To: Design. Subject: kick-off, small AC servo motor with speed and position feedback

Suppliers to machine builders are asking for a small servo motor that drives one feed or handling axis directly. They fit it to machine tools, presses and packaging lines, on drives already in their cabinets. Plan for 1,500 a year.

**Performance.** 1 N m continuous at standstill, 3.5 N m peak, 285 W at 3,000 rpm, from a 300 V DC bus. It cools without a fan, bolted to a machine plate in 40 °C air. Coolant splash is normal, so IP65.

**Shaft load.** 300 N across the middle of the shaft end with 100 N along it, either way. Under that load at 3,000 rpm the bearings last 8,000 hours, and nothing else needs service sooner.

**Machine side.** Pilot 95 j6, 3 mm high. Four 9 mm holes on a 115 mm circle, for M8 cap screws put in from behind. Shaft end 14 k6 x 30 with a 5 x 5 x 20 key and an M5 centre thread; its shoulder is level with the flange, and pulleys seat against it. Four M4 threads on a 40.5 mm circle round the shaft.

**Electrical side.** M23 plugs; power and drive feedback leave rearward. The drive supplies 15 V and expects three commutation signals, 1.5 V DC per 1,000 rpm and an over-temperature contact. It also supplies 5 V and expects 1,250 lines per turn with an index. Nobody may be able to swap the 15 V and 5 V cables.

**Size.** At most 275 mm behind the flange, 115 mm wide, 110 mm from axis to top, and 6 kg. Leave room for a holding brake in a later version; this one has none.

**Production.** We are a small motor works with bench assembly. Windings go in by hand, and fitters have no rig for setting commutation, so the parts must time themselves. Tooling has to suit batches of about 125 a month.

**Design reasoning**

**What the bolt circle leaves for a motor**

I start at the flange, because it fixes the diameter. An M8 cap screw has a 13 mm head. On a 57.5 mm radius its inner edge lies 51 mm from the axis, so the body can be 102 mm across at most. I take 101.

That settles how the body is held together. Tie bolts outside the tube would sit beyond the flange's flat sides, or at its corners in the way of the mounting screws. So four M5 bolts run inside, on a 77 mm circle, through the rim of the stator. They clamp an aluminium tube between two end shields. A one-piece cast body would avoid the long bolts, but it needs a long core and still has to be bored for the stator. With a tube, all three seats are bored in one chucking. At 3 N m each bolt pulls about 3 kN (3 / (0.2 x 0.005)). Friction then carries the motor's torque, and a dowel at each end only sets the angle.

Next, torque. An 88 mm stator with a 50 mm bore leaves a rotor 49 mm across. On a 54 mm stack, 1 N m asks for a shear of 4.9 kPa (1 / (2π x 0.0245² x 0.054)), which ferrite magnets can give without a fan. Rare-earth magnets at twice the field could save up to 27 mm of stack, but they need twice the iron behind the slots, and the length limit doesn't ask for it. I use six ferrite arcs 6.2 mm thick, skewed by one slot pitch against cogging, under a 0.3 mm glass-epoxy bandage. The running gap is 0.5 mm.

The bolts do take iron. Behind the slots the rim is 9.4 mm thick, but beside a bolt passage only about 3.4 mm carries flux. The gap field is at most 0.40 T (0.45 x 6.2 / 7.0), and half a pole's flux then puts about 1.5 T there. That is acceptable with the slots turned 5 degrees, so that none points straight at a bolt.

The winding has 18 slots and three coils per phase, each of 90 turns of 0.6 mm wire. I estimate 0.45 N m/A cold and 0.39 hot, so 2.7 A gives 1.05 N m. At 3,000 rpm the winding makes about 143 V cold, and 10 A through 7.1 ohms adds 71 V. The 300 V bus covers both. Loss at standstill is 52 W cold (2.7² x 7.1), or 68 W hot. The tube has to carry that to the flange, so the stack is shrunk in by 0.14 mm. Aluminium grows away from steel by about 0.07 mm at full load. The loosest fit, 0.089 mm, still leaves some grip, and a 3 mm pin in a groove of the stack backs it up.

**Bearings under a belt**

The bearing centres are 132 mm apart and the load acts 34 mm ahead of the front one. That bearing takes 377 N (300 x 166 / 132), the rear one 77 N. In front I fit a sealed 6003, held both ways, because it also takes the axial load: 100 N plus 50 N from the wave washer. Its equivalent load is about 511 N (0.56 x 377 + 2 x 150), and 6.4 kN capacity gives 10,900 hours at 3,000 rpm. A sealed 6201 at the rear slides in its bore as the shaft grows.

The shaft is C45, ground on its seats. Bending at the front circlip groove is 21 MPa (300 N x 29 mm on 16.2 mm diameter). Even with a notch factor of 4 that is 84 MPa, against about 250 for C45 in fatigue, so the bearings and the seal set its diameters, not its strength. The hub face stands 0.5 mm behind the shaft shoulder, and a seated pulley runs clear of it. Beyond 52 mm across it would meet the bolt bosses, so a larger pulley needs a hub that stands forward.

**Three signals, and no timing by hand**

The drive wants a DC speed voltage. A brushed tachogenerator gives one directly, but its brushes would need service before the bearings do. I use a small brushless tachometer instead: a six-pole magnet ring in an 18-slot stator, rectified on a board. Three Hall latches lie in its slots 40 degrees apart, which is 120 electrical degrees, and give the commutation signals. They also tell the board which phase to pass.

I could take commutation from the encoder, but then every encoder change would need timing. With the latches in the tachometer, a fitter can swap the encoder freely.

Timing comes from the parts. The lock pin has 0.05 mm of play each way at 42 mm radius, the dowel 0.1 at 47, and the tachometer's ears 0.1 on studs at 31.5. Together that is 0.37 degrees, or 1.1 electrical. On the rotor, both magnet sets are positioned from the keyways.

The encoder is a bought hollow-shaft unit, locked on the 8 mm shaft stub. A rigid bracket would make its small bearings fight the shaft, so a leaf spring stops its body from turning.

**Leads, sockets and sealing**

The rear end is full of feedback, so power enters through a box on top, with two M23 sockets facing rearward. The drive-feedback socket has nine contacts and the encoder's, on the rear cover, has twelve, so the 15 V and 5 V cables can't be swapped. Phase leads go through a grommet to a terminal strip on a flat of the tube, and earth has its own screw in bare metal. A 145 °C switch on the end turns uses two contacts of the power socket. The tachometer cable runs forward through a channel in the stack's rim.

O-rings of 1.5 mm cord sit in glands 1.15 mm deep, a 23% squeeze, at all four spigots. Each tie bolt has its own O-ring under a steel washer. The box has a flat gasket, and its feet seat on metal.

**Making it**

Both shields, the cover and the box are gravity die cast in A356. They have ribs, pockets and pads that would take long to mill from solid, and 1,500 a year suits a simple permanent die. They carry at least 1 degree of draft, and every seat is machined. The tube and the encoder adapter are round, so they are turned. Stator and rotor need 108 sheets each, 162,000 of each a year, which calls for progressive dies.

The front bearing goes into its shield first and the rotor is pressed into it; then come the tube with its stator, the rear shield and the tie bolts. Tachometer, board, adapter and encoder follow from the rear, each within reach when it is fitted. With the cover off, a driver reaches the tachometer's trimmer through a hole in the adapter. The box is wired lying back on the tube, then swung over.

**Against the memo**

- Standstill torque: 1.05 N m by estimate, to be tested. Peak: about 3.9 N m at 10 A, to be tested.
- Power: open, with about 295 W estimated at 3,000 rpm against 285. The 2.7 A of standstill would give 0.9 N m there, which is 283 W and falls 2 W short. So the winding is rated for 2.8 A at speed: 0.1 A x 0.39 adds 0.04 N m, and 0.94 N m x 314 rad/s is 295 W, for some 5 °C more in the winding. A test must confirm it; if it or the standstill torque falls short, the stack must grow.
- Heat: about 101 °C in the winding at standstill and 126 °C at speed. The PET slot liners and wedges stand only 130 °C and must become a 155 °C film; the encoder's temperature, limit 100 °C, must be worked out. To be tested.
- Bearing life: met by calculation, 10,900 hours against 8,000. The grease and the encoder's bearings still need a life calculation, and the shaft seal has to prove itself on test.
- IP65: to be tested. Some screws pass through the tube wall and rely on thread locker to seal.
- Size: met, at 247 mm behind the flange (limit 275), 101.5 mm wide over the rating plate (115) and 95.5 mm to the top (110).
- Mass: met by estimate, 4.8 to 5.2 kg against 6.
- Machine faces, plugs and signals: met as laid out (pilot 95 x 3, circles 115 and 40.5, shaft end 14 x 30); signal accuracy is to be tested. The seal's lead-in cone leaves the shaft shoulder only 0.5 mm wide, so a pulley's bore chamfer must be smaller than that. Buyers must be asked whether theirs is; if not, the cone has to start wider.
- Self-timing: not shown yet. On a sine field, latches that need 20 of their 94 mT switch 12 electrical degrees late. That and the magnet fixtures' error must be added to the fits above, then confirmed on the first motors.
- Hand winding: to be tried, with 25 mm² of copper in a 60 mm² slot. If that is too tight, the wire must get thinner.
- Brake room: to be proven once a brake is chosen. 23 mm lies free between the retainer's screw heads and the end turns, but the phase leads loop about 13 mm into it. A brake version must reroute them.

Two things stay awkward. The box starts 47 mm behind the flange's back face, in line with the upper mounting screws, so those are turned with the short arm of the key. And the tachometer cable is laid in before the stack is shrunk in, so replacing it is a workshop job.

design.py (build123d, millimetres) builds the pieces and their assembly, and ends with product, the parts list, where each made piece names the folder of its shop programs. Its other words: bodies: what moves as one, the first standing still; joins: how the copies of a body hold; joints: a tree, each at 0 in the pose drawn; flexible: thin and springy; cables: drawn only; order: each copy with the way it comes from, and how far; show: about six seconds of the product at work; stands: false if it is held, hung or bolted down; mounted: what a wall, door or bench holds; yearly: how many are made in a year; spec: the ratings, loads, sizes and flows of such a product; drives: what moves each axis. Part 1 of 3:

FILE: design.py
"""Brushless AC servo motor of frame size 063, with tachometer and incremental encoder.

Motor coordinates: z runs along the shaft from the flange face to the rear, x points up and y to the right,
so that angles count clockwise from the top as seen from the shaft end.
"""
import math

from build123d import *


# ---- Stations behind the flange face
HOUSING_AT = 11
BOX_AT = 55
REAR_SHIELD_AT = 156
ADAPTER_AT = 201
COVER_AT = 215
SEAL_AT = 2.5
FRONT_BEARING_AT = 14
STACK_AT = 72
REAR_BEARING_AT = 146
TACHO_AT = 169
ENCODER_AT = 206

# ---- Fits and common sizes
SPIGOT_PLAY = 0.07  # on the diameter of every spigot
BEARING_GRIP = 0.01  # k5 journals
PRESS = 0.04  # interference of the rotor on its shaft
SHRINK = 0.14  # of the stator in the housing, 88 H7/u6: 0.089 at the least, of which full-load heat takes 0.07
NIP = 0.2  # what a clamped ring stands proud of its seat; a bearing may be 0.12 narrow
LEAD_IN, EDGE_BREAK = 0.5, 0.3
CIRCLIP_PLAY = 0.1  # DIN 471: a groove is this much wider than its ring
CORD, GROOVE_W, GROOVE_DEPTH = 1.5, 2.1, 1.15  # O-rings and their grooves
DRAFT = 2
CLEAR = {2.5: 2.9, 3: 3.4, 4: 4.5, 5: 5.5}  # clearance holes
PITCH = {2.5: 0.45, 3: 0.5, 4: 0.7, 5: 0.8}
CAP_HEADS = {2.5: (4.5, 2), 3: (5.5, 2.5), 4: (7, 3), 5: (8.5, 4)}  # ISO 4762: head, key
QUARTERS = (0, 90, 180, 270)
DOWEL, DOWEL_R, DOWEL_ANGLE, DOWEL_PROUD, DOWEL_HOLE = (2.5, 10), 47, 225, 3.5, (2.7, 4)  # one in each end of the housing clocks that shield

# ---- Front shield: pilot 95 j6 and four holes of 9 on a circle of 115, as IEC 60072 flange FF115
FLANGE, FLANGE_T, FLANGE_CORNER = 100, 8, 10
PILOT_D, PILOT_H, PILOT_INNER_D = 95, 3, 88
MOUNT_CIRCLE, MOUNT_HOLE = 115, 9
COLLAR_D = 99
BOSS_H, BOSS_FROM = 1.5, 31  # the bosses of the tie bolts, and the radius at which they begin
HUB_D, HUB_LUG_R = 42, 26
HUB_FACE = 0.5  # behind the shaft's shoulder, so that a pulley seated there runs clear
HUB_HOLE_CIRCLE, HUB_HOLE_DEPTH = 40.5, 7  # M4
POCKET_D, POCKET_DEPTH, POCKET_DRAFT = 81, 3, 10
RIB_W, BOSS_W = 7.5, 19
TIE_CIRCLE, TIE_SINK_D, TIE_SEAT = 77, 10.5, 3.5
TIE_D, TIE_L, TIE_ROLLED, TIE_POINT = 5, 155, 22, 1.2  # through bolts with the head of ISO 4762 M5
TIE_WASHER = (5.3, 10, 1)  # ISO 7089 M5: the preload runs through steel alone
TIE_CORD, TIE_GLAND = 1, (6.6, 1.3)  # the O-ring under each washer, and its pocket
TIE_SINK = BOSS_H + TIE_SEAT + TIE_WASHER[2]
SEAL, SEAL_LIP_BORE = (17, 28, 7), 26  # the shaft's circlip goes in through the bore behind the seal
FRONT_BEARING = (17, 35, 10, 10, 4.76)  # 6003: bore, outside, width, balls and their size
FRONT_BORE, FRONT_SPIGOT_L = 87, 8
WEB_BACK, BACK_HUB_D, BACK_RIM_D, BACK_RIB_W = 7, 48, 78, 10
RETAINER_CIRCLE, RETAINER_T, RETAINER_BORE, RETAINER_D, RETAINER_EAR = 56, 4, 30.5, 48, 13
RETAINER_AT = FRONT_BEARING_AT + FRONT_BEARING[2]
RETAINER_THREAD = 9.5
FRONT_GROOVE_AT = HOUSING_AT + 3

# ---- Housing
BODY_D = 101
BODY_R = BODY_D / 2
HOUSING_L = REAR_SHIELD_AT - HOUSING_AT
REAR_BORE, REAR_SPIGOT_L = 89, 10
LOCK_PIN_AT, LOCK_PIN_ANGLE, LOCK_PIN = 88, 60, (3, 8)
LEAD_AT, LEAD_ANGLE, LEAD_HOLE = 65.5, 24, 10  # power leads on the right, feedback on the left
FLAT_X, FLAT_AT, FLAT_SIZE, FLAT_CORNER = 49.7, 75.5, (33, 22), 4.5  # bare seat of terminal strip and earth
STRIP_AT, STRIP_PITCH, EARTH_AT = 71, 8, 87
PLATE_AT, PLATE_W, PLATE_T, PLATE_ANGLE, PLATE_ARC = 33, 40, 0.5, 90, 87  # rating plate
PLATE_PIN_ANGLES, PLATE_PIN, PLATE_HOLE = (50, 130), (2, 4), 2.2

# ---- Rear shield, from the housing's rear face
RIM_T = 6
CUP_D, CUP_BORE = 88, 73
CUP_L = ADAPTER_AT - REAR_SHIELD_AT
REAR_BEARING = (12, 32, 10, 7, 5.95)  # 6201
REAR_BEARING_PLAY = 0.015  # its outer ring slides
WAVE_WASHER = (26.4, 31.6, 0.4, 1.6)  # bore, outside, sheet, working height
WAVE_PRELOAD = 0.3  # drawn this much higher than its gap; free, it is 3 high
LIP_BORE = 25
REAR_HUB_D, REAR_RIM_D, TIE_BOSS_D, TIE_THREAD = 43, 79, 12, 14.5
WELL_D, POST_R, POST_W, POST_ANGLES = 68, 26, 9, (40, 160, 280)  # three posts carry the tachometer
TACHO_SEAT, TACHO_SEAT_L = 71, 6  # it centres the tachometer by its ears
STUD_R, STUD_L, STUD_IN = 31.5, 20, 6.5  # an M3 stud in each post clocks the tachometer
STANDOFF_AF, STANDOFF_L = 5.5, 10  # screwed on the studs, they clamp its stack whatever its height
CABLE_R, CABLE_HOLE, BUSH_BORE, BUSH_COLLAR = 29.5, 8, 3.5, (10, 1.5)  # the feedback cable's plug passes the hole endwise
REAR_GROOVE_AT = -6

# ---- Encoder adapter, from the rear shield's end face
ADAPTER_D, ADAPTER_STEP_D, ADAPTER_STEP_L = 90, 89, 4
ADAPTER_L = COVER_AT - ADAPTER_AT
ADAPTER_SPIGOT_L, ADAPTER_FLOOR, ADAPTER_HOLE, ADAPTER_BORE = 5.5, 1, 20, 65
ADAPTER_MOUTH, ADAPTER_MOUTH_AT = 66, 7  # wide enough for the cover's O-ring to pass the screw holes untouched
ADAPTER_GROOVE_AT = -3.6
SET_SCREW_AT, SET_SCREW_ANGLE, SET_SCREW_L = 210, 27, 10
ADAPTER_SCREW_CIRCLE, ADAPTER_SINK_D, ADAPTER_SINK, ADAPTER_THREAD = 80.5, 6.5, 4, 7.5
ADAPTER_SCREW_ANGLE = SET_SCREW_ANGLE + 45
TRIMMER_R, TRIMMER_ANGLE, TRIMMER_HOLE = 29.5, 238, 5  # with the cover off, a driver reaches the board's trimmer through the floor

# ---- Encoder cover, from the adapter's rear face; its x points along the socket
SOCKET_ANGLE, SOCKET_AT = 43, 13.5
COVER_D, COVER_L, COVER_END_T = 70, 32, 4  # its rear end
COVER_SPIGOT_L, COVER_BORE = 12, 57
COVER_GROOVE_AT, CLAMP_GROOVE_W, CLAMP_GROOVE_DEPTH = -10.4, 4.4, 1
PAD_X, PAD_W, PAD_THREAD = 40.5, 28, 6
LUG_AT, LUG_L, WING_KNEE, WING_FOOT = 21, 10, (31, 23), (23, 28)
FIN_R, FIN_W, FIN_ANGLES = 37, 5, range(90, 315, 45)

# ---- Power box, from its front face
BOX_W, BOX_L, BOX_TOP, BOX_CORNER, BOX_EDGE = 69, 41.5, 95.5, 5, 1.5
BOX_DRAFT, BOX_WALL, BOX_REAR_WALL = 1, 3.5, 4.5
FOOT_ANGLE, FOOT_R, FOOT_TOE, FOOT_BLEND = 45, 56.5, 5.5, 6
BOX_SCREWS_AT = (5.75, 35.75)
GASKET_T, GASKET_SQUEEZE, GASKET_ARC, GASKET_WINDOW_ARC, GASKET_RIM = 1.5, 0.3, 82, 70, 4
RECESS_R, RECESS_END = BODY_R + GASKET_T - GASKET_SQUEEZE, 4  # the gasket lies in a recess between the feet, which seat on the housing
BOX_SOCKET_X, BOX_SOCKET_Y = 74, 18.5  # the left one, for motor feedback
LAND_W, LAND_TOP = 63, 88  # milled seat of both sockets

# ---- M23 flange sockets: thread M23 x 1, flange 25 square with holes 19.8 apart
SOCKET_FLANGE, SOCKET_FLANGE_T, SOCKET_HOLES, SOCKET_HOLE = 25, 2.5, 19.8, 20
SOCKET_NECK_D, SOCKET_NECK_L, SOCKET_THREAD, SOCKET_L, SOCKET_TAIL = 21, 13, 23, 21, 4
SOCKET_INSERT_D, SOCKET_GASKET_T, SOCKET_SEAT = 17, 0.6, 0.5  # the gasket free and squeezed

# ---- Shaft: end 14 k6 x 30 with key DIN 6885 and centre hole M5
SHAFT_END_D, SHAFT_END_L, SHAFT_CHAMFER = 14, 30, 1
SEAL_CONE_D, SEAL_CONE_ANGLE = 15, 25  # DIN 3760 lead-in for the seal's lip
CENTRE_THREAD, CENTRE_MOUTH = 12.5, 7.2
TAIL_CENTRE = 4  # centre hole for turning and grinding
KEY_ANGLE = 190
SHAFT_BODY_D, ROTOR_SEAT_D, SHAFT_NECK_D, TACHO_SEAT_D, STUB_D = 22, 20, 16, 10, 8
STUB_AT, SHAFT_TAIL, STUB_FLAT_L, STUB_FLAT_DEPTH = 182, 234, 7, 0.5
CIRCLIPS = {20: (1.2, 19, 4, 2.6, 4, 3.6), 17: (1, 16.2, 3.8, 2.3, 3.4, 3.3), 12: (1, 11.5, 3.3, 1.8, 3.4, 3.3), 10: (1, 9.6, 3.3, 1.8, 3, 2.4)}  # thickness, groove, lug, back, lug width, gap
OUTPUT_KEY, OUTPUT_KEY_AT = (5, 20, 3), -14  # width and height, length, depth in the shaft; its middle
ROTOR_KEY, TACHO_KEY = (6, 32, 3.5), (3, 10, 1.8)
KEY_ROOM = 0.3  # over a key's back

# ---- Stator and rotor: 18 slots, 6 poles
SLOTS, POLES, PHASES = 18, 6, 3
SHEET_T, STACK_COUNT = 0.5, 108
STACK_L = SHEET_T * STACK_COUNT
STACK_PLAY = 0.25  # room for the scatter of a stack's height
MAGNET_L = STACK_L - 2 * STACK_PLAY
STATOR_D, STATOR_BORE = 88, 50
SLOT_TOP, SLOT_FLOOR, TOOTH_W, SLOT_MOUTH = 26, 34.6, 2.4, 2
SLOT_TURN = 5  # no slot points straight at a tie bolt
TIE_TUBE, TIE_TUBE_GAP = (5.5, 6.5), 0.5  # insulating tubes lead the tie bolts from shield to shield, past the end turns
TIE_PASSAGE, CHANNEL_FLOOR, CHANNEL_W, NOTCH_W, NOTCH_DEPTH = 6.6, 37, 5, 3.1, 2.5
LINER_T, LINER_CUFF, LINER_PLAY, WEDGE_T, WEDGE_BEND, WEDGE_DEPTH = 0.25, 3, 0.02, 0.35, 0.4, 3  # the wedge is a U whose legs lie inside the liner and lap it by over 2
SEPARATOR_T, SEPARATOR_H = 0.18, 13
END_TURN = (28.5, 33, 2.7, 4, 17)  # radius at its two legs, thickness, straight out of the slot, height
TAPE_D, TAPE_W, TAPE_T, TAPE_AT = 69.6, 15, 0.2, 2  # round the end turns
SWITCH_D, SWITCH_H, SWITCH_AT, SWITCH_ANGLE = 9, 4, 62, 62
CORE_D, MAGNET_D, MAGNET_ARC, MAGNET_SKEW, BANDAGE_T, END_PLATE_T = 36, 48.4, 57, 20, 0.3, 4
GLUE = 0.03
ROTOR_AT = STACK_AT - END_PLATE_T
ROTOR_L = STACK_L + 2 * END_PLATE_T
ROTOR_END = ROTOR_AT + ROTOR_L

# ---- Tachometer: 18 slots, 6 poles, three Hall latches at the bore, in slots without tooth tips
TACHO_COUNT = 16
TACHO_L = SHEET_T * TACHO_COUNT
TACHO_D, TACHO_BORE, EAR_W, EAR_HOLE = 55, 34, 8, 3.2
TACHO_SLOT_TOP, TACHO_SLOT_FLOOR, TACHO_TOOTH_W, TACHO_MOUTH = 17.7, 24.5, 2, 1.5
TACHO_END_TURN = (21, 23.8, 1.7, 1, 5.5)
HALL, HALL_ANGLES, HALL_LEGS, HALL_PITCH = (1.5, 3.8, 3), (60, 100, 140), 5.5, 1.27
HALL_MOUTH = 3.9  # 94 mT reach the chip, which needs 20 at the most
HUB_AT, TACHO_HUB_L, TACHO_HUB_D, TACHO_COLLAR = 167, 12, 24, (28, 1.5)
RING_D, RING_L, SLEEVE_T = 32.6, 10, 0.3
# Timing needs no setting: pin, dowel and studs tie the two stators together, and the motor's magnets are bonded and the ring is magnetised in fixtures that
# pick up the keyways, so that the latches switch 30 electrical degrees (within 2) after the motor's voltages cross zero.

# ---- Feedback board
BOARD_D, BOARD_T, BOARD_HOLE, BOARD_CORNER = 71, 1.6, 3.2, 1.5
OPENING_D, OPENING_CHORD, OPENING_ANGLE = 48, 7, 335  # shaft and sensor leads come up through it
BOARD_AT = TACHO_AT + TACHO_L + STANDOFF_L
PLUG_PITCH, PLUG_R, PLUG_L, PLUG_H, TACHO_PLUG_ANGLE = 2, 32, 8, 4.8, 200  # JST PH
PICO_PITCH, PICO_L, PICO_H = 1.25, 5.5, 3.5  # Molex PicoBlade, on both screened cables
CABLE_HEADING, CABLE_RUN, CABLE_NOTCH = 105, 15, (-4, 9, 3)  # the feedback cable rises through a notch in the rim and bends over to its plug: the notch's start, end and inner side

# ---- Encoder on its leaf-spring bracket
ENCODER_D, ENCODER_L, ENCODER_HUB_D, ENCODER_COLLAR_D, ENCODER_SCREW_R = 36, 20, 12, 15, 13
ENCODER_OUTLET = (20.5, 8)  # radius and height of its tangential header
ENCODER_LOCK_AT = 231
SPRING_T, SPRING_BEND, SPRING_W, SPRING_SPAN, SPRING_L, SPRING_EYE, SPRING_HOLE = 0.3, 1.2, 12, 38, 55.4, 32, 17
SPRING_SCREW_R, SPRING_ANGLE = 24.5, SOCKET_ANGLE + 90
SPRING_AT = ADAPTER_AT + ADAPTER_FLOOR
SPACING_WASHER = (2.7, 6, 0.5)  # ISO 7089 M2.5, between the encoder and the spring's ring
SPRING_H = ENCODER_AT + ENCODER_L + SPACING_WASHER[2] - SPRING_AT
ENCODER_SCREWS = [(0, -ENCODER_SCREW_R), (0, ENCODER_SCREW_R)]

UP = (Align.CENTER, Align.CENTER, Align.MIN)
DOWN = (Align.CENTER, Align.CENTER, Align.MAX)
MOTOR = Location(Plane(origin=(0, 0, BODY_R), x_dir=(0, 0, 1), z_dir=(0, 1, 0)))  # the motor lies on its housing
FLIP = Rot(180, 0, 0)


def tan(degrees):
    return math.tan(math.radians(degrees))


def polar(r, angle, z=0):
    return Vector(r * math.cos(math.radians(angle)), r * math.sin(math.radians(angle)), z)


def axial(z, angle=0, r=0):
    """A place whose z runs along the shaft."""
    return Rot(0, 0, angle) * Pos(r, 0, z)


def radial(z, angle, r):
    """A place whose z points away from the shaft."""
    return axial(z, angle, r) * Rot(0, 90, 0)


def section(points):
    """Half section of a turned piece, from (radius, z) corners."""
    with BuildSketch(Plane.XZ) as half:
        with BuildLine():
            Polyline(*points, close=True)
        make_face()
    return half.sketch


def band(inner_r, outer_r, z0, z1):
    return section([(inner_r, z0), (outer_r, z0), (outer_r, z1), (inner_r, z1)])


def hexagon(across_flats, z):
    with BuildSketch(Plane.XY.offset(z)) as outline:
        RegularPolygon(across_flats / 2, 6, major_radius=False)
    return outline.sketch


def ring_groove(bore, z):
    """Section of an O-ring groove on the spigot that enters this bore."""
    return band(bore / 2 - GROOVE_DEPTH, bore / 2, z, z + GROOVE_W)


def drilled_depth(d, thread):
    """Depth of the core hole under a blind thread."""
    return thread + 2.5 * PITCH[d]


def tapped(d, thread):
    """A blind tapped hole, down from z = 0."""
    core, depth = (d - PITCH[d]) / 2, drilled_depth(d, thread)
    with BuildPart() as hole:
        revolve(section([(0, 0), (d / 2, 0), (d / 2, -thread), (core, -thread), (core, -depth), (0, -depth - core / tan(59))]), Axis.Z)
    return hole.part


def drafted(outline, z, height, angle):
    """An outline raised from z by height (or lowered), narrowing by the draft angle as it goes."""
    way, prisms = (0, 0, math.copysign(1, height)), []
    for face in outline.faces():
        with BuildPart() as prism:
            extrude(Pos(0, 0, z) * face, amount=abs(height), dir=way)
            draft(prism.faces().filter_by(Axis.Z, reverse=True), Plane(origin=(0, 0, z), z_dir=way), angle)
        prisms.append(prism.part.solid())
    return Part(prisms)


def cored(outline, height, angle, radius):
    """What a die's core leaves: it widens from its floor upward, with the floor's edges rounded."""
    with BuildPart() as core:
        add(drafted(outline, 0, height, -angle))
        fillet(core.edges().group_by(Axis.Z)[0], radius)
    return core.part


# ---------------------------------------------------------------- Front shield
FRONT_SPIGOT_R = (FRONT_BORE - SPIGOT_PLAY) / 2
FRONT_SPIGOT_END = HOUSING_AT + FRONT_SPIGOT_L
FRONT_HUB_END = RETAINER_AT - NIP
SEAL_END = SEAL_AT + SEAL[2]
LIP_END = SEAL_END + 2.5
FRONT_RECESS = [(PILOT_INNER_D / 2 + LEAD_IN, -PILOT_H), (PILOT_INNER_D / 2, -PILOT_H + LEAD_IN), (PILOT_INNER_D / 2, -BOSS_H), (BOSS_FROM, -BOSS_H), (HUB_LUG_R, -LEAD_IN), (HUB_LUG_R, HUB_FACE),
                (SEAL[1] / 2 + 0.3, HUB_FACE), (SEAL[1] / 2, HUB_FACE + 0.8), (SEAL[1] / 2, SEAL_END), (SEAL_LIP_BORE / 2, SEAL_END), (SEAL_LIP_BORE / 2, LIP_END)]
FRONT_PILOT = [(PILOT_D / 2 - LEAD_IN, -PILOT_H), (PILOT_D / 2, -PILOT_H + LEAD_IN), (PILOT_D / 2, 0)]
FRONT_SEAT = [(FRONT_BEARING[1] / 2 + LEAD_IN, FRONT_HUB_END), (FRONT_BEARING[1] / 2, FRONT_HUB_END - LEAD_IN), (FRONT_BEARING[1] / 2, FRONT_BEARING_AT),
              (RETAINER_BORE / 2, FRONT_BEARING_AT), (RETAINER_BORE / 2, LIP_END), (SEAL_LIP_BORE / 2, LIP_END)]
FRONT_BACK = [(33, FRONT_HUB_END), (35, FRONT_SPIGOT_END), (FRONT_SPIGOT_R - LEAD_IN, FRONT_SPIGOT_END), (FRONT_SPIGOT_R, FRONT_SPIGOT_END - LEAD_IN), (FRONT_SPIGOT_R, HOUSING_AT),
              (COLLAR_D / 2, HOUSING_AT), (COLLAR_D / 2, FLANGE_T)]


def flange_outline():
    with BuildSketch() as outline:
        RectangleRounded(FLANGE, FLANGE, FLANGE_CORNER)
    return outline.sketch


def face_pockets():
    """Four pockets in the flange face, between the hub, its ribs and the bosses."""
    lean = POCKET_DEPTH * tan(POCKET_DRAFT)
    rib, boss, rim = RIB_W / 2 + lean, BOSS_W / 2 + lean, POCKET_D / 2
    with BuildSketch() as floor:
        Circle(rim - lean)
        Circle(HUB_D / 2 + lean, mode=Mode.SUBTRACT)
        with PolarLocations(0, 4):
            Polygon((0, -rib), (BOSS_FROM, -rib), (rim, -boss), (rim, boss), (BOSS_FROM, rib), (0, rib), align=None, mode=Mode.SUBTRACT)
        fillet(floor.vertices(), 1.5)
    return Pos(0, 0, POCKET_DEPTH) * FLIP * cored(floor.sketch, POCKET_DEPTH + PILOT_H + 2, POCKET_DRAFT, 1)


def back_pockets():
    """Four pockets between the ribs that carry the bearing hub"""
    with BuildSketch() as floor:
        Circle(BACK_RIM_D / 2)
        Circle(BACK_HUB_D / 2, mode=Mode.SUBTRACT)
        with PolarLocations(0, 2, angular_range=180):
            Rectangle(BACK_RIM_D + 2, BACK_RIB_W + 1, mode=Mode.SUBTRACT)
        fillet(floor.vertices(), 3)
    return Pos(0, 0, WEB_BACK) * cored(floor.sketch, RETAINER_AT - WEB_BACK + 2, DRAFT, 2)


def make_front_shield():
    with BuildPart() as shield:
        add(drafted(flange_outline(), FLANGE_T, -FLANGE_T, DRAFT))
        Cylinder(PILOT_D / 2, FLANGE_T, align=UP, mode=Mode.SUBTRACT)
        revolve(section([*FRONT_RECESS[::-1], *FRONT_PILOT, (COLLAR_D / 2, 0), *FRONT_BACK[::-1], *FRONT_SEAT[:-1]]), Axis.Z)
        add([face_pockets(), back_pockets()], mode=Mode.SUBTRACT)
        revolve(ring_groove(FRONT_BORE, FRONT_GROOVE_AT), Axis.Z, mode=Mode.SUBTRACT)
        with PolarLocations(MOUNT_CIRCLE / 2, 4, 45):
            Hole(MOUNT_HOLE / 2)
        with Locations([axial(-BOSS_H, a, TIE_CIRCLE / 2) * FLIP for a in QUARTERS]):
            CounterBoreHole(CLEAR[TIE_D] / 2, TIE_SINK_D / 2, TIE_SINK)
            Cylinder(TIE_GLAND[0] / 2, TIE_SINK + TIE_GLAND[1], align=DOWN, mode=Mode.SUBTRACT)
        with Locations(axial(HOUSING_AT, DOWEL_ANGLE, DOWEL_R)):
            Cylinder(DOWEL_HOLE[0] / 2, DOWEL_HOLE[1], align=DOWN, mode=Mode.SUBTRACT)
        with Locations([axial(HUB_FACE, a, HUB_HOLE_CIRCLE / 2) * FLIP for a in QUARTERS]):
            add(tapped(4, HUB_HOLE_DEPTH), mode=Mode.SUBTRACT)
        with Locations([axial(FRONT_HUB_END, a, RETAINER_CIRCLE / 2) for a in QUARTERS]):
            add(tapped(4, RETAINER_THREAD), mode=Mode.SUBTRACT)
    return shield.part


def make_bearing_retainer():
    """It bears on the bearing's outer ring alone, clear of the hub."""
    with BuildPart() as retainer:
        with BuildSketch() as outline:
            Circle(RETAINER_D / 2)
            with PolarLocations(0, 2, angular_range=180):
                SlotCenterToCenter(RETAINER_CIRCLE, RETAINER_EAR)
            fillet(outline.vertices().filter_by(lambda v: abs(Vector(v).length - RETAINER_D / 2) < 0.01), 3)
            Circle(RETAINER_BORE / 2, mode=Mode.SUBTRACT)
            with PolarLocations(RETAINER_CIRCLE / 2, 4):
                Circle(CLEAR[4] / 2, mode=Mode.SUBTRACT)
        extrude(amount=RETAINER_T)
    return retainer.part


TIE_HEAD_R, TIE_KEY, TIE_SOCKET = CAP_HEADS[TIE_D][0] / 2, CAP_HEADS[TIE_D][1], 2.8
TIE_TIP_R = TIE_D / 2 - TIE_POINT * tan(30)
TIE_HEAD = [(TIE_D / 2, -0.2), (TIE_D / 2 + 0.2, 0), (TIE_HEAD_R - 0.2, 0), (TIE_HEAD_R, 0.2), (TIE_HEAD_R, TIE_D - LEAD_IN), (TIE_HEAD_R - LEAD_IN, TIE_D), (0, TIE_D)]


def make_tie_bolt():
    with BuildPart() as bolt:
        revolve(section([(0, -TIE_L), (TIE_TIP_R, -TIE_L), (TIE_D / 2, TIE_POINT - TIE_L), *TIE_HEAD]), Axis.Z)
        extrude(hexagon(TIE_KEY, TIE_D), amount=-TIE_SOCKET, mode=Mode.SUBTRACT)
    return bolt.part


# ---------------------------------------------------------------- Housing
HOUSING_BORE = [(REAR_BORE / 2 + 0.4, HOUSING_L), (REAR_BORE / 2, HOUSING_L - 1.2), (REAR_BORE / 2, HOUSING_L - REAR_SPIGOT_L - 1), (STATOR_D / 2, HOUSING_L - REAR_SPIGOT_L - 3),
                (STATOR_D / 2, STACK_AT - HOUSING_AT), (FRONT_BORE / 2, STACK_AT - HOUSING_AT), (FRONT_BORE / 2, 1.2), (FRONT_BORE / 2 + 0.4, 0)]
HOUSING_SKIN = [(BODY_R - LEAD_IN, 0), (BODY_R, LEAD_IN), (BODY_R, HOUSING_L - LEAD_IN), (BODY_R - LEAD_IN, HOUSING_L)]
HOUSING_WALL = BODY_R - FRONT_BORE / 2
BOX_SCREWS = [(BOX_AT + z, side * FOOT_ANGLE) for side in (1, -1) for z in BOX_SCREWS_AT]
STRIP_SCREWS = (STRIP_AT - STRIP_PITCH / 2, STRIP_AT + STRIP_PITCH / 2)
DOWEL_SEATS = [axial(0, DOWEL_ANGLE, DOWEL_R) * FLIP, axial(HOUSING_L, DOWEL_ANGLE, DOWEL_R)]
DOWEL_DEPTH = DOWEL[1] - DOWEL_PROUD


def make_housing():
    through = HOUSING_WALL + 2
    with BuildPart() as housing:
        revolve(section(HOUSING_SKIN + HOUSING_BORE), Axis.Z)
        with BuildSketch(Plane(radial(FLAT_AT - HOUSING_AT, 0, FLAT_X))):
            RectangleRounded(*FLAT_SIZE, FLAT_CORNER)
        extrude(amount=2, mode=Mode.SUBTRACT)
        for d, places in ((4, [*BOX_SCREWS, (EARTH_AT, 0)]), (2.5, [(z, 0) for z in STRIP_SCREWS]), (LEAD_HOLE, [(LEAD_AT, LEAD_ANGLE), (LEAD_AT, -LEAD_ANGLE)]), (LOCK_PIN[0], [(LOCK_PIN_AT, LOCK_PIN_ANGLE)])):
            with Locations([radial(z - HOUSING_AT, a, BODY_R) for z, a in places]):
                Cylinder(d / 2, through, align=DOWN, mode=Mode.SUBTRACT)
        with Locations([radial(PLATE_AT - HOUSING_AT, a, BODY_R) for a in PLATE_PIN_ANGLES]):
            Cylinder(PLATE_PIN[0] / 2, PLATE_PIN[1] + 0.5, align=DOWN, mode=Mode.SUBTRACT)
        with Locations(DOWEL_SEATS):
            Cylinder(DOWEL[0] / 2, DOWEL_DEPTH + 1, align=DOWN, mode=Mode.SUBTRACT)
    return housing.part


def make_rating_plate():
    with BuildPart() as plate:
        revolve(Rot(0, 0, -PLATE_ARC / 2) * band(BODY_R, BODY_R + PLATE_T, -PLATE_W / 2, PLATE_W / 2), Axis.Z, PLATE_ARC)
        with Locations([radial(0, a - PLATE_ANGLE, BODY_R) for a in PLATE_PIN_ANGLES]):
            Cylinder(PLATE_HOLE / 2, 4 * PLATE_T, mode=Mode.SUBTRACT)
    return plate.part


# ---------------------------------------------------------------- Rear shield
REAR_SPIGOT_R = (REAR_BORE - SPIGOT_PLAY) / 2
REAR_SEAT_R = (REAR_BEARING[1] + REAR_BEARING_PLAY) / 2
POST_TOP = TACHO_AT - REAR_SHIELD_AT
TACHO_SEAT_END = POST_TOP + TACHO_SEAT_L
REAR_SEAT = [(REAR_SEAT_R + LEAD_IN, -REAR_SPIGOT_L), (REAR_SEAT_R, -REAR_SPIGOT_L + LEAD_IN), (REAR_SEAT_R, WAVE_WASHER[3]), (LIP_BORE / 2, WAVE_WASHER[3]), (LIP_BORE / 2, RIM_T + 1)]
REAR_SPIGOT = [(REAR_SPIGOT_R - LEAD_IN, -REAR_SPIGOT_L), (REAR_SPIGOT_R, -REAR_SPIGOT_L + LEAD_IN), (REAR_SPIGOT_R, 0), (BODY_R - LEAD_IN, 0), (BODY_R, LEAD_IN)]
CUP_SKIN = [(CUP_D / 2 - LEAD_IN, CUP_L), (CUP_D / 2, CUP_L - LEAD_IN), (CUP_D / 2, RIM_T), (BODY_R - LEAD_IN, RIM_T), (BODY_R, RIM_T - LEAD_IN)]
CUP_INSIDE = [(CUP_BORE / 2 + 0.4, CUP_L), (CUP_BORE / 2, CUP_L - 1.2), (CUP_BORE / 2, TACHO_SEAT_END + 1.5), (TACHO_SEAT / 2, TACHO_SEAT_END), (TACHO_SEAT / 2, POST_TOP), (POST_R - 1, POST_TOP)]


def rear_pocket():
    """The ring pocket round the rear bearing's hub, with four bosses for the tie bolts"""
    with BuildSketch() as rim:
        Circle(REAR_RIM_D / 2)
        with PolarLocations(TIE_CIRCLE / 2, 4):
            Circle(TIE_BOSS_D / 2, mode=Mode.SUBTRACT)
        fillet(rim.vertices(), 3)
    depth = REAR_SPIGOT_L + 2
    with BuildPart() as pocket:
        add(drafted(rim.sketch, 0, depth, -DRAFT))
        Cone(REAR_HUB_D / 2, REAR_HUB_D / 2 - depth * tan(DRAFT), depth, align=UP, mode=Mode.SUBTRACT)
        fillet(pocket.edges().group_by(Axis.Z)[0], 2)
    return FLIP * pocket.part


def tacho_well():
    """The floor of the tachometer cup, between three posts"""
    with BuildSketch() as floor:
        Circle(WELL_D / 2)
        with Locations([axial(0, a, POST_R) for a in POST_ANGLES]):
            Rectangle(WELL_D, POST_W + 1, align=(Align.MIN, Align.CENTER), mode=Mode.SUBTRACT)
        fillet(floor.vertices(), 2.5)
    return Pos(0, 0, RIM_T) * cored(floor.sketch, POST_TOP - RIM_T + 2, DRAFT, 1)


def make_rear_shield():
    with BuildPart() as shield:
        revolve(section([*REAR_SEAT[::-1], *REAR_SPIGOT, *CUP_SKIN[::-1], *CUP_INSIDE]), Axis.Z)
        add([rear_pocket(), tacho_well()], mode=Mode.SUBTRACT)
        revolve(ring_groove(REAR_BORE, REAR_GROOVE_AT), Axis.Z, mode=Mode.SUBTRACT)
        with Locations([axial(-REAR_SPIGOT_L, a, TIE_CIRCLE / 2) * FLIP for a in QUARTERS]):
            add(tapped(TIE_D, TIE_THREAD), mode=Mode.SUBTRACT)
        with Locations([axial(POST_TOP, a, STUD_R) for a in POST_ANGLES]):
            Cylinder(3 / 2, POST_TOP + 1, align=DOWN, mode=Mode.SUBTRACT)  # M3
        with Locations([axial(CUP_L, ADAPTER_SCREW_ANGLE + a, ADAPTER_SCREW_CIRCLE / 2) for a in QUARTERS]):
            add(tapped(3, ADAPTER_THREAD), mode=Mode.SUBTRACT)
        with Locations(axial(0, -LEAD_ANGLE, CABLE_R)):
            Cylinder(CABLE_HOLE / 2, RIM_T + 1, align=UP, mode=Mode.SUBTRACT)
        with Locations(axial(0, DOWEL_ANGLE, DOWEL_R)):
            Cylinder(DOWEL_HOLE[0] / 2, DOWEL_HOLE[1], align=UP, mode=Mode.SUBTRACT)
    return shield.part


# ---------------------------------------------------------------- Encoder adapter and cover
ADAPTER_SPIGOT_R = (CUP_BORE - SPIGOT_PLAY) / 2
ADAPTER_FRONT = [(ADAPTER_SPIGOT_R - LEAD_IN, -ADAPTER_SPIGOT_L), (ADAPTER_SPIGOT_R, -ADAPTER_SPIGOT_L + LEAD_IN), (ADAPTER_SPIGOT_R, 0), (ADAPTER_STEP_D / 2 - LEAD_IN, 0), (ADAPTER_STEP_D / 2, LEAD_IN),
                 (ADAPTER_STEP_D / 2, ADAPTER_STEP_L), (ADAPTER_D / 2, ADAPTER_STEP_L)]
ADAPTER_BACK = [(ADAPTER_D / 2 - LEAD_IN, ADAPTER_L), (ADAPTER_D / 2, ADAPTER_L - LEAD_IN)]
ADAPTER_INSIDE = [(ADAPTER_MOUTH / 2 + EDGE_BREAK, ADAPTER_L), (ADAPTER_MOUTH / 2, ADAPTER_L - EDGE_BREAK), (ADAPTER_MOUTH / 2, ADAPTER_MOUTH_AT), (ADAPTER_BORE / 2, ADAPTER_MOUTH_AT - 1.2),
                  (ADAPTER_BORE / 2, ADAPTER_FLOOR), (ADAPTER_HOLE / 2, ADAPTER_FLOOR), (ADAPTER_HOLE / 2, -ADAPTER_SPIGOT_L)]


def make_encoder_adapter():
    with BuildPart() as adapter:
        revolve(section([*ADAPTER_FRONT, *ADAPTER_BACK[::-1], *ADAPTER_INSIDE]), Axis.Z)
        revolve(ring_groove(CUP_BORE, ADAPTER_GROOVE_AT), Axis.Z, mode=Mode.SUBTRACT)
        with Locations([axial(ADAPTER_L, ADAPTER_SCREW_ANGLE + a, ADAPTER_SCREW_CIRCLE / 2) for a in QUARTERS]):
            CounterBoreHole(CLEAR[3] / 2, ADAPTER_SINK_D / 2, ADAPTER_SINK)
        with Locations([radial(SET_SCREW_AT - ADAPTER_AT, SET_SCREW_ANGLE + a, ADAPTER_D / 2) for a in QUARTERS]):
            Cylinder(4 / 2, (ADAPTER_D - ADAPTER_BORE) / 2 + 1, align=DOWN, mode=Mode.SUBTRACT)  # M4
        with PolarLocations(SPRING_SCREW_R, 2, SPRING_ANGLE):
            Hole(2.5 / 2)  # M2.5
        with PolarLocations(TRIMMER_R, 1, TRIMMER_ANGLE):
            Hole(TRIMMER_HOLE / 2)
    return adapter.part


COVER_SPIGOT_R, COVER_NECK_R = (ADAPTER_BORE - SPIGOT_PLAY) / 2, (ADAPTER_MOUTH - SPIGOT_PLAY) / 2
CLAMP_GROOVE_AT = SET_SCREW_AT - COVER_AT - CLAMP_GROOVE_W / 2
CLAMP_GROOVE_END = CLAMP_GROOVE_AT + CLAMP_GROOVE_W
COVER_SPIGOT = [(COVER_SPIGOT_R - LEAD_IN, -COVER_SPIGOT_L), (COVER_SPIGOT_R, -COVER_SPIGOT_L + LEAD_IN), (COVER_SPIGOT_R, CLAMP_GROOVE_END), (COVER_NECK_R, CLAMP_GROOVE_END + LEAD_IN), (COVER_NECK_R, 0)]
CLAMP_GROOVE_R = ADAPTER_BORE / 2 - CLAMP_GROOVE_DEPTH
SOCKET_SCREWS = [(u * SOCKET_HOLES / 2, v * SOCKET_HOLES / 2) for u in (-1, 1) for v in (-1, 1)]


def cover_body(front):
    """The cover's cast outside from z = front on: a drafted cup with the socket's pad, two wings and five fins."""
    top = PAD_X + 1.7  # with its milling stock
    with BuildSketch() as neck:
        Circle(COVER_D / 2)
        Rectangle(top, PAD_W, align=(Align.MIN, Align.CENTER))
        fillet(neck.vertices().group_by(Axis.X)[-2], 2)
    with BuildSketch() as wings:
        half = [(top, PAD_W / 2), WING_KNEE, WING_FOOT, (0, WING_FOOT[1])]
        Polygon(*[(x, -y) for x, y in half[::-1]], *half, align=None)
    with BuildSketch() as fins:
        with Locations([axial(0, a, COVER_D / 2) for a in FIN_ANGLES]):
            RectangleRounded(2 * FIN_R - COVER_D, FIN_W, 1.5)
    with BuildPart() as body:
        with Locations((0, 0, LUG_AT)):
            Cone(COVER_D / 2, COVER_D / 2 - (COVER_L - LUG_AT) * tan(DRAFT), COVER_L - LUG_AT, align=UP)
        fillet(body.edges().group_by(Axis.Z)[-1], 1)
        add(drafted(neck.sketch, LUG_AT, front - LUG_AT, DRAFT))
        add(drafted(wings.sketch, LUG_AT, LUG_L, DRAFT))
        add(drafted(fins.sketch, LUG_AT, LUG_L - 1, DRAFT))
    return body.part


def cover_room():
    depth = COVER_SPIGOT_L + COVER_L - COVER_END_T
    with BuildSketch() as floor:
        Circle(COVER_BORE / 2 - depth * tan(1.5))
    return Pos(0, 0, COVER_L - COVER_END_T) * FLIP * cored(floor.sketch, depth + 2, 1.5, 3)


def make_encoder_cover():
    pad = radial(SOCKET_AT, 0, PAD_X)
    with BuildPart() as cover:
        add(cover_body(0))
        revolve(section([(0, -COVER_SPIGOT_L), *COVER_SPIGOT, (0, 0)]), Axis.Z)
        add(cover_room(), mode=Mode.SUBTRACT)
        revolve(ring_groove(ADAPTER_BORE, COVER_GROOVE_AT), Axis.Z, mode=Mode.SUBTRACT)
        revolve(band(CLAMP_GROOVE_R, ADAPTER_BORE / 2, CLAMP_GROOVE_AT, CLAMP_GROOVE_END), Axis.Z, mode=Mode.SUBTRACT)
        with Locations(pad):
            Box(2 * COVER_L, 2 * PAD_W, 5, align=UP, mode=Mode.SUBTRACT)
            Cylinder(SOCKET_HOLE / 2, PAD_X / 2, align=DOWN, mode=Mode.SUBTRACT)
            with Locations(SOCKET_SCREWS):
                add(tapped(2.5, PAD_THREAD), mode=Mode.SUBTRACT)
    return cover.part


# ---------------------------------------------------------------- Power box
FOOT_MIDDLE = polar(FOOT_R, FOOT_ANGLE)
FOOT_TIP = FOOT_MIDDLE + polar(FOOT_TOE, FOOT_ANGLE + 90)
FOOT_HEEL = FOOT_TIP - polar(9, FOOT_ANGLE)
FOOT_ROOT = FOOT_MIDDLE - polar((FOOT_MIDDLE.Y - BOX_W / 2) / math.cos(math.radians(FOOT_ANGLE)), FOOT_ANGLE + 90)
BOX_BASE = Location(Plane(origin=(FOOT_HEEL.X, 0, 0), x_dir=(0, 1, 0), z_dir=(1, 0, 0)))  # its z is the pull of the die
BOX_H = BOX_TOP - FOOT_HEEL.X
LAND_Z = BOX_L + 0.5
LAND_THROUGH = BOX_REAR_WALL + 2.5
BOX_SOCKETS = [(BOX_SOCKET_X, side * BOX_SOCKET_Y, LAND_Z) for side in (1, -1)]


def box_hood():
    """The box's cast outside, with stock on its rear land."""
    half = [(FOOT_HEEL.X, FOOT_HEEL.Y), (FOOT_TIP.X, FOOT_TIP.Y), (FOOT_ROOT.X, FOOT_ROOT.Y), (BOX_TOP, BOX_W / 2 - (BOX_TOP - FOOT_ROOT.X) * tan(BOX_DRAFT))]
    with BuildSketch() as plan:
        Rectangle(2 * BOX_W, BOX_L, align=(Align.CENTER, Align.MIN))
    with BuildSketch() as land_plan:
        with Locations((0, LAND_Z + 2)):
            RectangleRounded(LAND_W + 2, 8, 1.5, align=(Align.CENTER, Align.MAX))
    with BuildPart() as hood:
        with BuildSketch(Plane.XY.offset(-1)) as outline:
            Polygon(*[(x, -y) for x, y in half], *half[::-1], align=None)
            fillet(outline.vertices().group_by(Axis.X)[-1], BOX_CORNER)
            fillet(outline.vertices().filter_by(lambda v: abs(v.X - FOOT_ROOT.X) < 0.01), FOOT_BLEND)
        extrude(amount=BOX_L + 2)
        add(BOX_BASE * drafted(plan.sketch, 0, BOX_H + 1, BOX_DRAFT), mode=Mode.INTERSECT)
        ends = [f for f in hood.faces().filter_by(GeomType.PLANE) if abs(f.normal_at().Z) > 0.9]
        fillet([e for f in ends for e in f.edges() if e.center().X > FOOT_TIP.X], BOX_EDGE)
        add(BOX_BASE * drafted(land_plan.sketch, 0, LAND_TOP - FOOT_HEEL.X, BOX_DRAFT))
    return hood.part


def box_room():
    lean = BOX_H * tan(BOX_DRAFT)
    with BuildSketch() as ceiling:
        with Locations((0, -(BOX_L + BOX_WALL - BOX_REAR_WALL) / 2)):
            RectangleRounded(BOX_W - 2 * BOX_WALL - 2 * lean, BOX_L - BOX_WALL - BOX_REAR_WALL - 2 * lean, 2.5)
    return BOX_BASE * Pos(0, 0, BOX_H - BOX_WALL) * FLIP * cored(ceiling.sketch, BOX_H, BOX_DRAFT, 2)


def make_power_box():
    with BuildPart() as box:
        add(box_hood())
        add(box_room(), mode=Mode.SUBTRACT)
        with BuildSketch():
            with BuildLine(mode=Mode.PRIVATE) as recess:
                CenterArc((0, 0), RECESS_R - RECESS_END, -GASKET_ARC / 2, GASKET_ARC)
            SlotArc(recess.edge(), 2 * RECESS_END)
            Circle(BODY_R)
        extrude(amount=2 * BOX_L, both=True, mode=Mode.SUBTRACT)
        split(bisect_by=Plane.XY.offset(LAND_Z), keep=Keep.BOTTOM)
        with Locations(BOX_SOCKETS):
            Cylinder(SOCKET_HOLE / 2, LAND_THROUGH, align=DOWN, mode=Mode.SUBTRACT)
            with Locations(SOCKET_SCREWS):
                add(tapped(2.5, LAND_THROUGH), mode=Mode.SUBTRACT)
        with Locations([radial(z - BOX_AT, a, FOOT_R) for z, a in BOX_SCREWS]):
            Cylinder(CLEAR[4] / 2, FOOT_R - BODY_R, align=DOWN, mode=Mode.SUBTRACT)
    return box.part


def make_box_gasket():
    with BuildPart() as gasket:
        revolve(Rot(0, 0, -GASKET_ARC / 2) * band(BODY_R, BODY_R + GASKET_T, 0, BOX_L), Axis.Z, GASKET_ARC)
        revolve(Rot(0, 0, -GASKET_WINDOW_ARC / 2) * band(BODY_R - 1, FOOT_R, GASKET_RIM, BOX_L - GASKET_RIM), Axis.Z, GASKET_WINDOW_ARC, mode=Mode.SUBTRACT)
    return gasket.part


# ---------------------------------------------------------------- Shaft and rotor
FRONT_JOURNAL_R, REAR_JOURNAL_R = (FRONT_BEARING[0] + BEARING_GRIP) / 2, (REAR_BEARING[0] + BEARING_GRIP) / 2
ROTOR_SEAT_R, TACHO_JOURNAL_R, STUB_R = (ROTOR_SEAT_D + PRESS) / 2, (TACHO_SEAT_D - 0.02) / 2, (STUB_D - 0.02) / 2
SHAFT_STEPS = [(SHAFT_END_D / 2, -SHAFT_END_L, 0), (FRONT_JOURNAL_R, 0, RETAINER_AT), (SHAFT_BODY_D / 2, RETAINER_AT, ROTOR_AT), (ROTOR_SEAT_R, ROTOR_AT, ROTOR_END + 4),
               (SHAFT_NECK_D / 2, ROTOR_END + 4, REAR_BEARING_AT), (REAR_JOURNAL_R, REAR_BEARING_AT, HUB_AT), (TACHO_JOURNAL_R, HUB_AT, STUB_AT), (STUB_R, STUB_AT, SHAFT_TAIL)]  # radius, from, to
CIRCLIPS_AT = {17: FRONT_BEARING_AT - CIRCLIPS[17][0], 20: ROTOR_END + STACK_PLAY, 12: REAR_BEARING_AT + REAR_BEARING[2], 10: HUB_AT + TACHO_HUB_L}
CIRCLIP_GROOVES = [(d, z - CIRCLIP_PLAY * (z < ROTOR_AT), CIRCLIPS[d][0] + CIRCLIP_PLAY) for d, z in CIRCLIPS_AT.items()]  # shaft, from, width
KEYWAYS = [(OUTPUT_KEY, SHAFT_END_D, OUTPUT_KEY_AT), (ROTOR_KEY, ROTOR_SEAT_D, STACK_AT + STACK_L / 2), (TACHO_KEY, TACHO_SEAT_D, HUB_AT + TACHO_HUB_L / 2)]


def shaft_profile(steps):
    """Corners along these steps, with a lead-in at each end that stands above its neighbour."""
    radii, corners = [0, *(r for r, _, _ in steps), 0], []
    for k, (r, z0, z1) in enumerate(steps):
        c = {-SHAFT_END_L: SHAFT_CHAMFER, REAR_BEARING_AT: EDGE_BREAK}.get(z0, LEAD_IN)
        start = [(SEAL_CONE_D / 2, z0), (r, (r - SEAL_CONE_D / 2) / tan(SEAL_CONE_ANGLE))] if z0 == 0 else [(r - c, z0), (r, z0 + c)]
        corners += start if radii[k] < r else [(r, z0)]
        corners += [(r, z1 - c), (r - c, z1)] if radii[k + 2] < r else [(r, z1)]
    return corners


def make_shaft():
    with BuildPart() as shaft:
        revolve(section([(0, -SHAFT_END_L), *shaft_profile(SHAFT_STEPS), (0, SHAFT_TAIL)]), Axis.Z)
        for d, z, width in CIRCLIP_GROOVES:
            revolve(band(CIRCLIPS[d][1] / 2, d, z, z + width), Axis.Z, mode=Mode.SUBTRACT)
        with Locations(Pos(0, 0, -SHAFT_END_L) * FLIP):
            add(tapped(5, CENTRE_THREAD), mode=Mode.SUBTRACT)
            Cone(0, CENTRE_MOUTH / 2, CENTRE_MOUTH / 2 / tan(30), align=DOWN, mode=Mode.SUBTRACT)
        with Locations((0, 0, SHAFT_TAIL)):
            Cone(0, TAIL_CENTRE / 2, TAIL_CENTRE / 2 / tan(30), align=DOWN, mode=Mode.SUBTRACT)
        for (width, length, depth), d, z in KEYWAYS:
            run_out = SHAFT_END_L / 2 if z < 0 else 0  # the output keyway is open at the shaft's end
            with BuildSketch(Plane(radial(z - run_out / 2, 0, d / 2 - depth))):
                SlotOverall(length + run_out, width)
            extrude(amount=depth + 1, mode=Mode.SUBTRACT)
        with Locations(radial(SHAFT_TAIL, 0, STUB_D / 2 - STUB_FLAT_DEPTH)):
            Box(2 * STUB_FLAT_L, STUB_D, 1, align=UP, mode=Mode.SUBTRACT)  # for the encoder's set screw
    return shaft.part


def keyway_top(key, bore):
    return bore / 2 - key[2] + key[0] + KEY_ROOM


def rotor_keyway():
    with BuildSketch() as keyway:
        RectangleRounded(keyway_top(ROTOR_KEY, ROTOR_SEAT_D), ROTOR_KEY[0] + 0.1, 0.3, align=(Align.MIN, Align.CENTER))
    return keyway.sketch


def make_rotor_lamination():
    with BuildPart() as lamination:
        keyway = rotor_keyway()
        with BuildSketch():
            Circle(CORE_D / 2)
            Circle(ROTOR_SEAT_D / 2, mode=Mode.SUBTRACT)
            add(keyway, mode=Mode.SUBTRACT)
        extrude(amount=SHEET_T)
    return lamination.part


def make_rotor_end_plate():
    with BuildPart() as plate:
        Cylinder(MAGNET_D / 2, END_PLATE_T, align=UP)
        Hole(ROTOR_SEAT_D / 2)
        chamfer(plate.edges().filter_by(GeomType.CIRCLE), EDGE_BREAK)
    return plate.part


def make_magnet():
    """A ferrite arc, skewed by one slot pitch against cogging."""
    with BuildSketch() as arc:
        Circle(MAGNET_D / 2)
        Circle(CORE_D / 2 + GLUE, mode=Mode.SUBTRACT)
        Polygon((0, 0), polar(MAGNET_D, -MAGNET_ARC / 2), polar(MAGNET_D, MAGNET_ARC / 2), align=None, mode=Mode.INTERSECT)
    with BuildPart() as magnet:
        add(Solid.extrude_linear_with_rotation(arc.face(), (0, 0, 0), (0, 0, MAGNET_L), MAGNET_SKEW))
    return magnet.part


def make_ring(bore, outside, length):
    with BuildPart() as ring:
        revolve(band(bore / 2, outside / 2, 0, length), Axis.Z)
    return ring.part


# ---------------------------------------------------------------- Stator and tachometer
def slot_half_width(x, tooth):
    return x * tan(180 / SLOTS) - tooth / 2 / math.cos(math.pi / SLOTS)


def slot_floor_radius(floor, tooth):
    flank = math.sin(math.pi / SLOTS)
    return (floor * flank - tooth / 2) / (1 + flank)


def slot_outline(top, floor, tooth, inset=0):
    """One round-bottomed slot on the x axis, between teeth with parallel flanks; inset gives what lies inside it."""
    floor, tooth = floor - inset, tooth + 2 * inset
    radius, half = slot_floor_radius(floor, tooth), slot_half_width(top, tooth)
    left, right = (Vector(floor - radius, 0) + polar(radius, side * (90 + 180 / SLOTS)) for side in (-1, 1))
    with BuildSketch() as slot:
        with BuildLine():
            Polyline(right, (top, half), (top, -half), left)
            ThreePointArc(left, (floor, 0), right)
        make_face()
    return slot.sketch


def slot_punch(bore, top, floor, tooth, mouth):
    """A slot with its mouth, which reaches into the bore."""
    with BuildSketch() as punch:
        add(slot_outline(top, floor, tooth))
        fillet(punch.vertices().group_by(Axis.X)[0], 0.25)
        with Locations((bore / 2, 0)):
            Rectangle(2 * (top - bore / 2) + 1, mouth)
    return punch.sketch


STATOR_SLOT = (SLOT_FLOOR, TOOTH_W)
TACHO_SLOT = (TACHO_SLOT_FLOOR, TACHO_TOOTH_W)
SLOT_ANGLES = [k * 360 / SLOTS for k in range(SLOTS)]

STATOR_SLOT_ANGLES = [a + SLOT_TURN for a in SLOT_ANGLES]
LINER_TOP, LINER_L = SLOT_TOP + 0.3, STACK_L + 2 * LINER_CUFF
WEDGE_TOP, WEDGE_END, WEDGE_INSET = SLOT_TOP + LINER_PLAY, SLOT_TOP + WEDGE_DEPTH, LINER_T + 2 * LINER_PLAY


def rim_notches():
    """The stator's rim has a channel for the feedback cable, and a groove that slides over the lock pin as over a key."""
    with BuildSketch() as notches:
        with Locations(axial(0, -LEAD_ANGLE, CHANNEL_FLOOR)):
            RectangleRounded(9, CHANNEL_W, 1.2, align=(Align.MIN, Align.CENTER))
        with Locations(axial(0, LOCK_PIN_ANGLE, STATOR_D / 2 - NOTCH_DEPTH)):
            RectangleRounded(4, NOTCH_W, 0.4, align=(Align.MIN, Align.CENTER))
    return notches.sketch


def make_stator_lamination():
    with BuildPart() as lamination:
        punch, notches = slot_punch(STATOR_BORE, SLOT_TOP, *STATOR_SLOT, SLOT_MOUTH), rim_notches()
        with BuildSketch():
            Circle((STATOR_D + SHRINK) / 2)
            Circle(STATOR_BORE / 2, mode=Mode.SUBTRACT)
            with PolarLocations(0, SLOTS, SLOT_TURN):
                add(punch, mode=Mode.SUBTRACT)
            with PolarLocations(TIE_CIRCLE / 2, 4):
                Circle(TIE_PASSAGE / 2, mode=Mode.SUBTRACT)
            add(notches, mode=Mode.SUBTRACT)
        extrude(amount=SHEET_T)
    return lamination.part


def make_slot_liner():
    with BuildPart() as liner:
        extrude(slot_outline(LINER_TOP, *STATOR_SLOT, LINER_PLAY), amount=LINER_L)
        extrude(slot_outline(SLOT_TOP, *STATOR_SLOT, LINER_PLAY + LINER_T), amount=LINER_L, mode=Mode.SUBTRACT)
    return liner.part


def under_wedge(depth):
    """The slot inside its liner, from this deep under the wedge's outer face."""
    outline = slot_outline(WEDGE_TOP + depth, *STATOR_SLOT, WEDGE_INSET + depth)
    with BuildSketch() as room:
        add(outline)
        fillet(room.vertices().group_by(Axis.X)[0], WEDGE_BEND + WEDGE_T - depth)
    return room.sketch


def make_slot_wedge():
    with BuildPart() as wedge:
        extrude(under_wedge(0), amount=LINER_L)
        extrude(under_wedge(WEDGE_T), amount=LINER_L, mode=Mode.SUBTRACT)
        split(bisect_by=Plane.YZ.offset(WEDGE_END), keep=Keep.BOTTOM)
    return wedge.part


def stator_bundle():
    """The room that liner and wedge leave for the wires."""
    parts = [under_wedge(WEDGE_T + LINER_PLAY), slot_outline(WEDGE_END + 0.1, *STATOR_SLOT, WEDGE_INSET)]
    with BuildSketch() as bundle:
        for part in parts:
            add(part)
    return bundle.sketch


def on_spiral(end_turn, angle, out=0):
    """A point of an end turn's middle line, or so far outside it; the angle counts from the coil's centre."""
    inner, outer = end_turn[:2]
    return polar((inner + outer) / 2 + (outer - inner) * angle * POLES / 360 + out, angle)


def make_phase_separator():
    """Paper on the inner face of an end turn, where that laps the next phase's."""
    face, angles = -END_TURN[2] / 2 - GLUE, (4, 20, 36)
    with BuildPart() as separator:
        with BuildSketch():
            with BuildLine():
                for out in (face, face - SEPARATOR_T):
                    ThreePointArc(*[on_spiral(END_TURN, a, out) for a in angles])
                for a in angles[::2]:
                    Line(on_spiral(END_TURN, a, face), on_spiral(END_TURN, a, face - SEPARATOR_T))
            make_face()
        extrude(amount=SEPARATOR_H, dir=(0, 0, 1))
    return separator.part


def make_winding(bundle, length, end_turn):
    """One phase: three coils, each through two slots one pole apart. Their end turns lap over one another like a basket."""
    _, outer, thick, straight, height = end_turn
    leg = 180 / POLES
    reach = 1.2 * leg
    spiral = lambda angle, side: on_spiral(end_turn, angle, side * thick / 2)
    left, right = spiral(-reach, 1).Y, spiral(reach, 1).Y
    with BuildPart() as coil:
        with BuildSketch(Plane.XY.offset(-height)):
            with BuildLine():
                for side in (-1, 1):
                    ThreePointArc(*[spiral(a, side) for a in (-reach, 0, reach)])
                    Line(spiral(side * reach, -1), spiral(side * reach, 1))
            make_face()
        extrude(amount=length + 2 * height, dir=(0, 0, 1))
        with BuildSketch(Plane.YZ):
            with Locations(((left + right) / 2, length / 2)):
                RectangleRounded(right - left + 0.2, length + 2 * height - 0.2, (height - straight) * 0.6)
                Rectangle(2 * outer, length + 1.6 * straight, mode=Mode.SUBTRACT)
                RectangleRounded((right - left) * 0.66, length + 2.5 * straight, straight / 2, mode=Mode.SUBTRACT)
        extrude(amount=2 * outer, mode=Mode.INTERSECT)
        with BuildSketch(Plane.XY.offset(-straight)):
            with Locations(Rot(0, 0, -leg), Rot(0, 0, leg)):
                add(bundle)
        extrude(amount=length + 2 * straight)
    with BuildPart() as phase:
        with PolarLocations(0, POLES // 2):
            add(coil.part)
    return phase.part


def tacho_outline():
    """A ring with three ears, whose tips centre it."""
    with BuildSketch() as outline:
        with Locations([Rot(0, 0, a) for a in POST_ANGLES]):
            Rectangle(TACHO_SEAT, EAR_W, align=(Align.MIN, Align.CENTER))
        Circle((TACHO_SEAT - SPIGOT_PLAY) / 2, mode=Mode.INTERSECT)
        Circle(TACHO_D / 2)
        fillet([v for v in outline.vertices() if any(abs(abs(Vector(v).dot(polar(1, a + 90))) - EAR_W / 2) < 0.01 for a in POST_ANGLES)], 1)
    return outline.sketch


def tacho_slots():
    """Every slot's punch, in its place; those of the Hall latches are open to the bore."""
    return [Rot(0, 0, a) * slot_punch(TACHO_BORE, TACHO_SLOT_TOP, *TACHO_SLOT, HALL_MOUTH if a in HALL_ANGLES else TACHO_MOUTH) for a in SLOT_ANGLES]


def make_tacho_lamination():
    outline, slots = tacho_outline(), tacho_slots()
    with BuildPart() as lamination:
        with BuildSketch():
            add(outline)
            Circle(TACHO_BORE / 2, mode=Mode.SUBTRACT)
            for slot in slots:
                add(slot, mode=Mode.SUBTRACT)
            with Locations([polar(STUD_R, a) for a in POST_ANGLES]):
                Circle(EAR_HOLE / 2, mode=Mode.SUBTRACT)
        extrude(amount=SHEET_T)
    return lamination.part


TACHO_HUB_R = TACHO_HUB_D / 2 - GLUE
TACHO_HUB_SKIN = [(TACHO_HUB_R - EDGE_BREAK, TACHO_HUB_L), (TACHO_HUB_R, TACHO_HUB_L - EDGE_BREAK), (TACHO_HUB_R, TACHO_COLLAR[1]), (TACHO_COLLAR[0] / 2, TACHO_COLLAR[1]), (TACHO_COLLAR[0] / 2, 0)]


def make_tacho_hub():
    with BuildPart() as hub:
        revolve(section([(0, TACHO_HUB_L), *TACHO_HUB_SKIN, (0, 0)]), Axis.Z)
        Hole(TACHO_SEAT_D / 2)
        chamfer(hub.edges().filter_by(GeomType.CIRCLE).group_by(SortBy.RADIUS)[0], EDGE_BREAK)
        Box(keyway_top(TACHO_KEY, TACHO_SEAT_D), TACHO_KEY[0], TACHO_HUB_L, align=(Align.MIN, Align.CENTER, Align.MIN), mode=Mode.SUBTRACT)
    return hub.part


CABLE_BEND = Pos(polar(CABLE_R, -LEAD_ANGLE)) * Rot(0, 0, CABLE_HEADING)
DRIVE_PLUG = CABLE_BEND * Pos(CABLE_RUN + PICO_L, 0)


def board_outline():
    start, end, side = CABLE_NOTCH
    with BuildSketch() as opening:
        Circle(OPENING_D / 2)
        with Locations(axial(0, OPENING_ANGLE, OPENING_CHORD)):
            Rectangle(OPENING_D, OPENING_D, align=(Align.MIN, Align.CENTER), mode=Mode.SUBTRACT)
    with BuildSketch() as outline:
        Circle(BOARD_D / 2)
        add(opening.sketch, mode=Mode.SUBTRACT)
        with Locations(CABLE_BEND * Pos(start, side)):
            Rectangle(end - start, BOARD_D / 4, align=(Align.MIN, Align.MAX), mode=Mode.SUBTRACT)
        fillet(outline.vertices(), BOARD_CORNER)
    return outline.sketch


def make_feedback_board():
    """Its parts and plugs face the rear, where the open cup lets a hand reach them."""
    with BuildPart() as board:
        extrude(board_outline(), amount=BOARD_T)
        with Locations([axial(0, a, STUD_R) for a in POST_ANGLES]):
            Hole(BOARD_HOLE / 2)
    return board.part
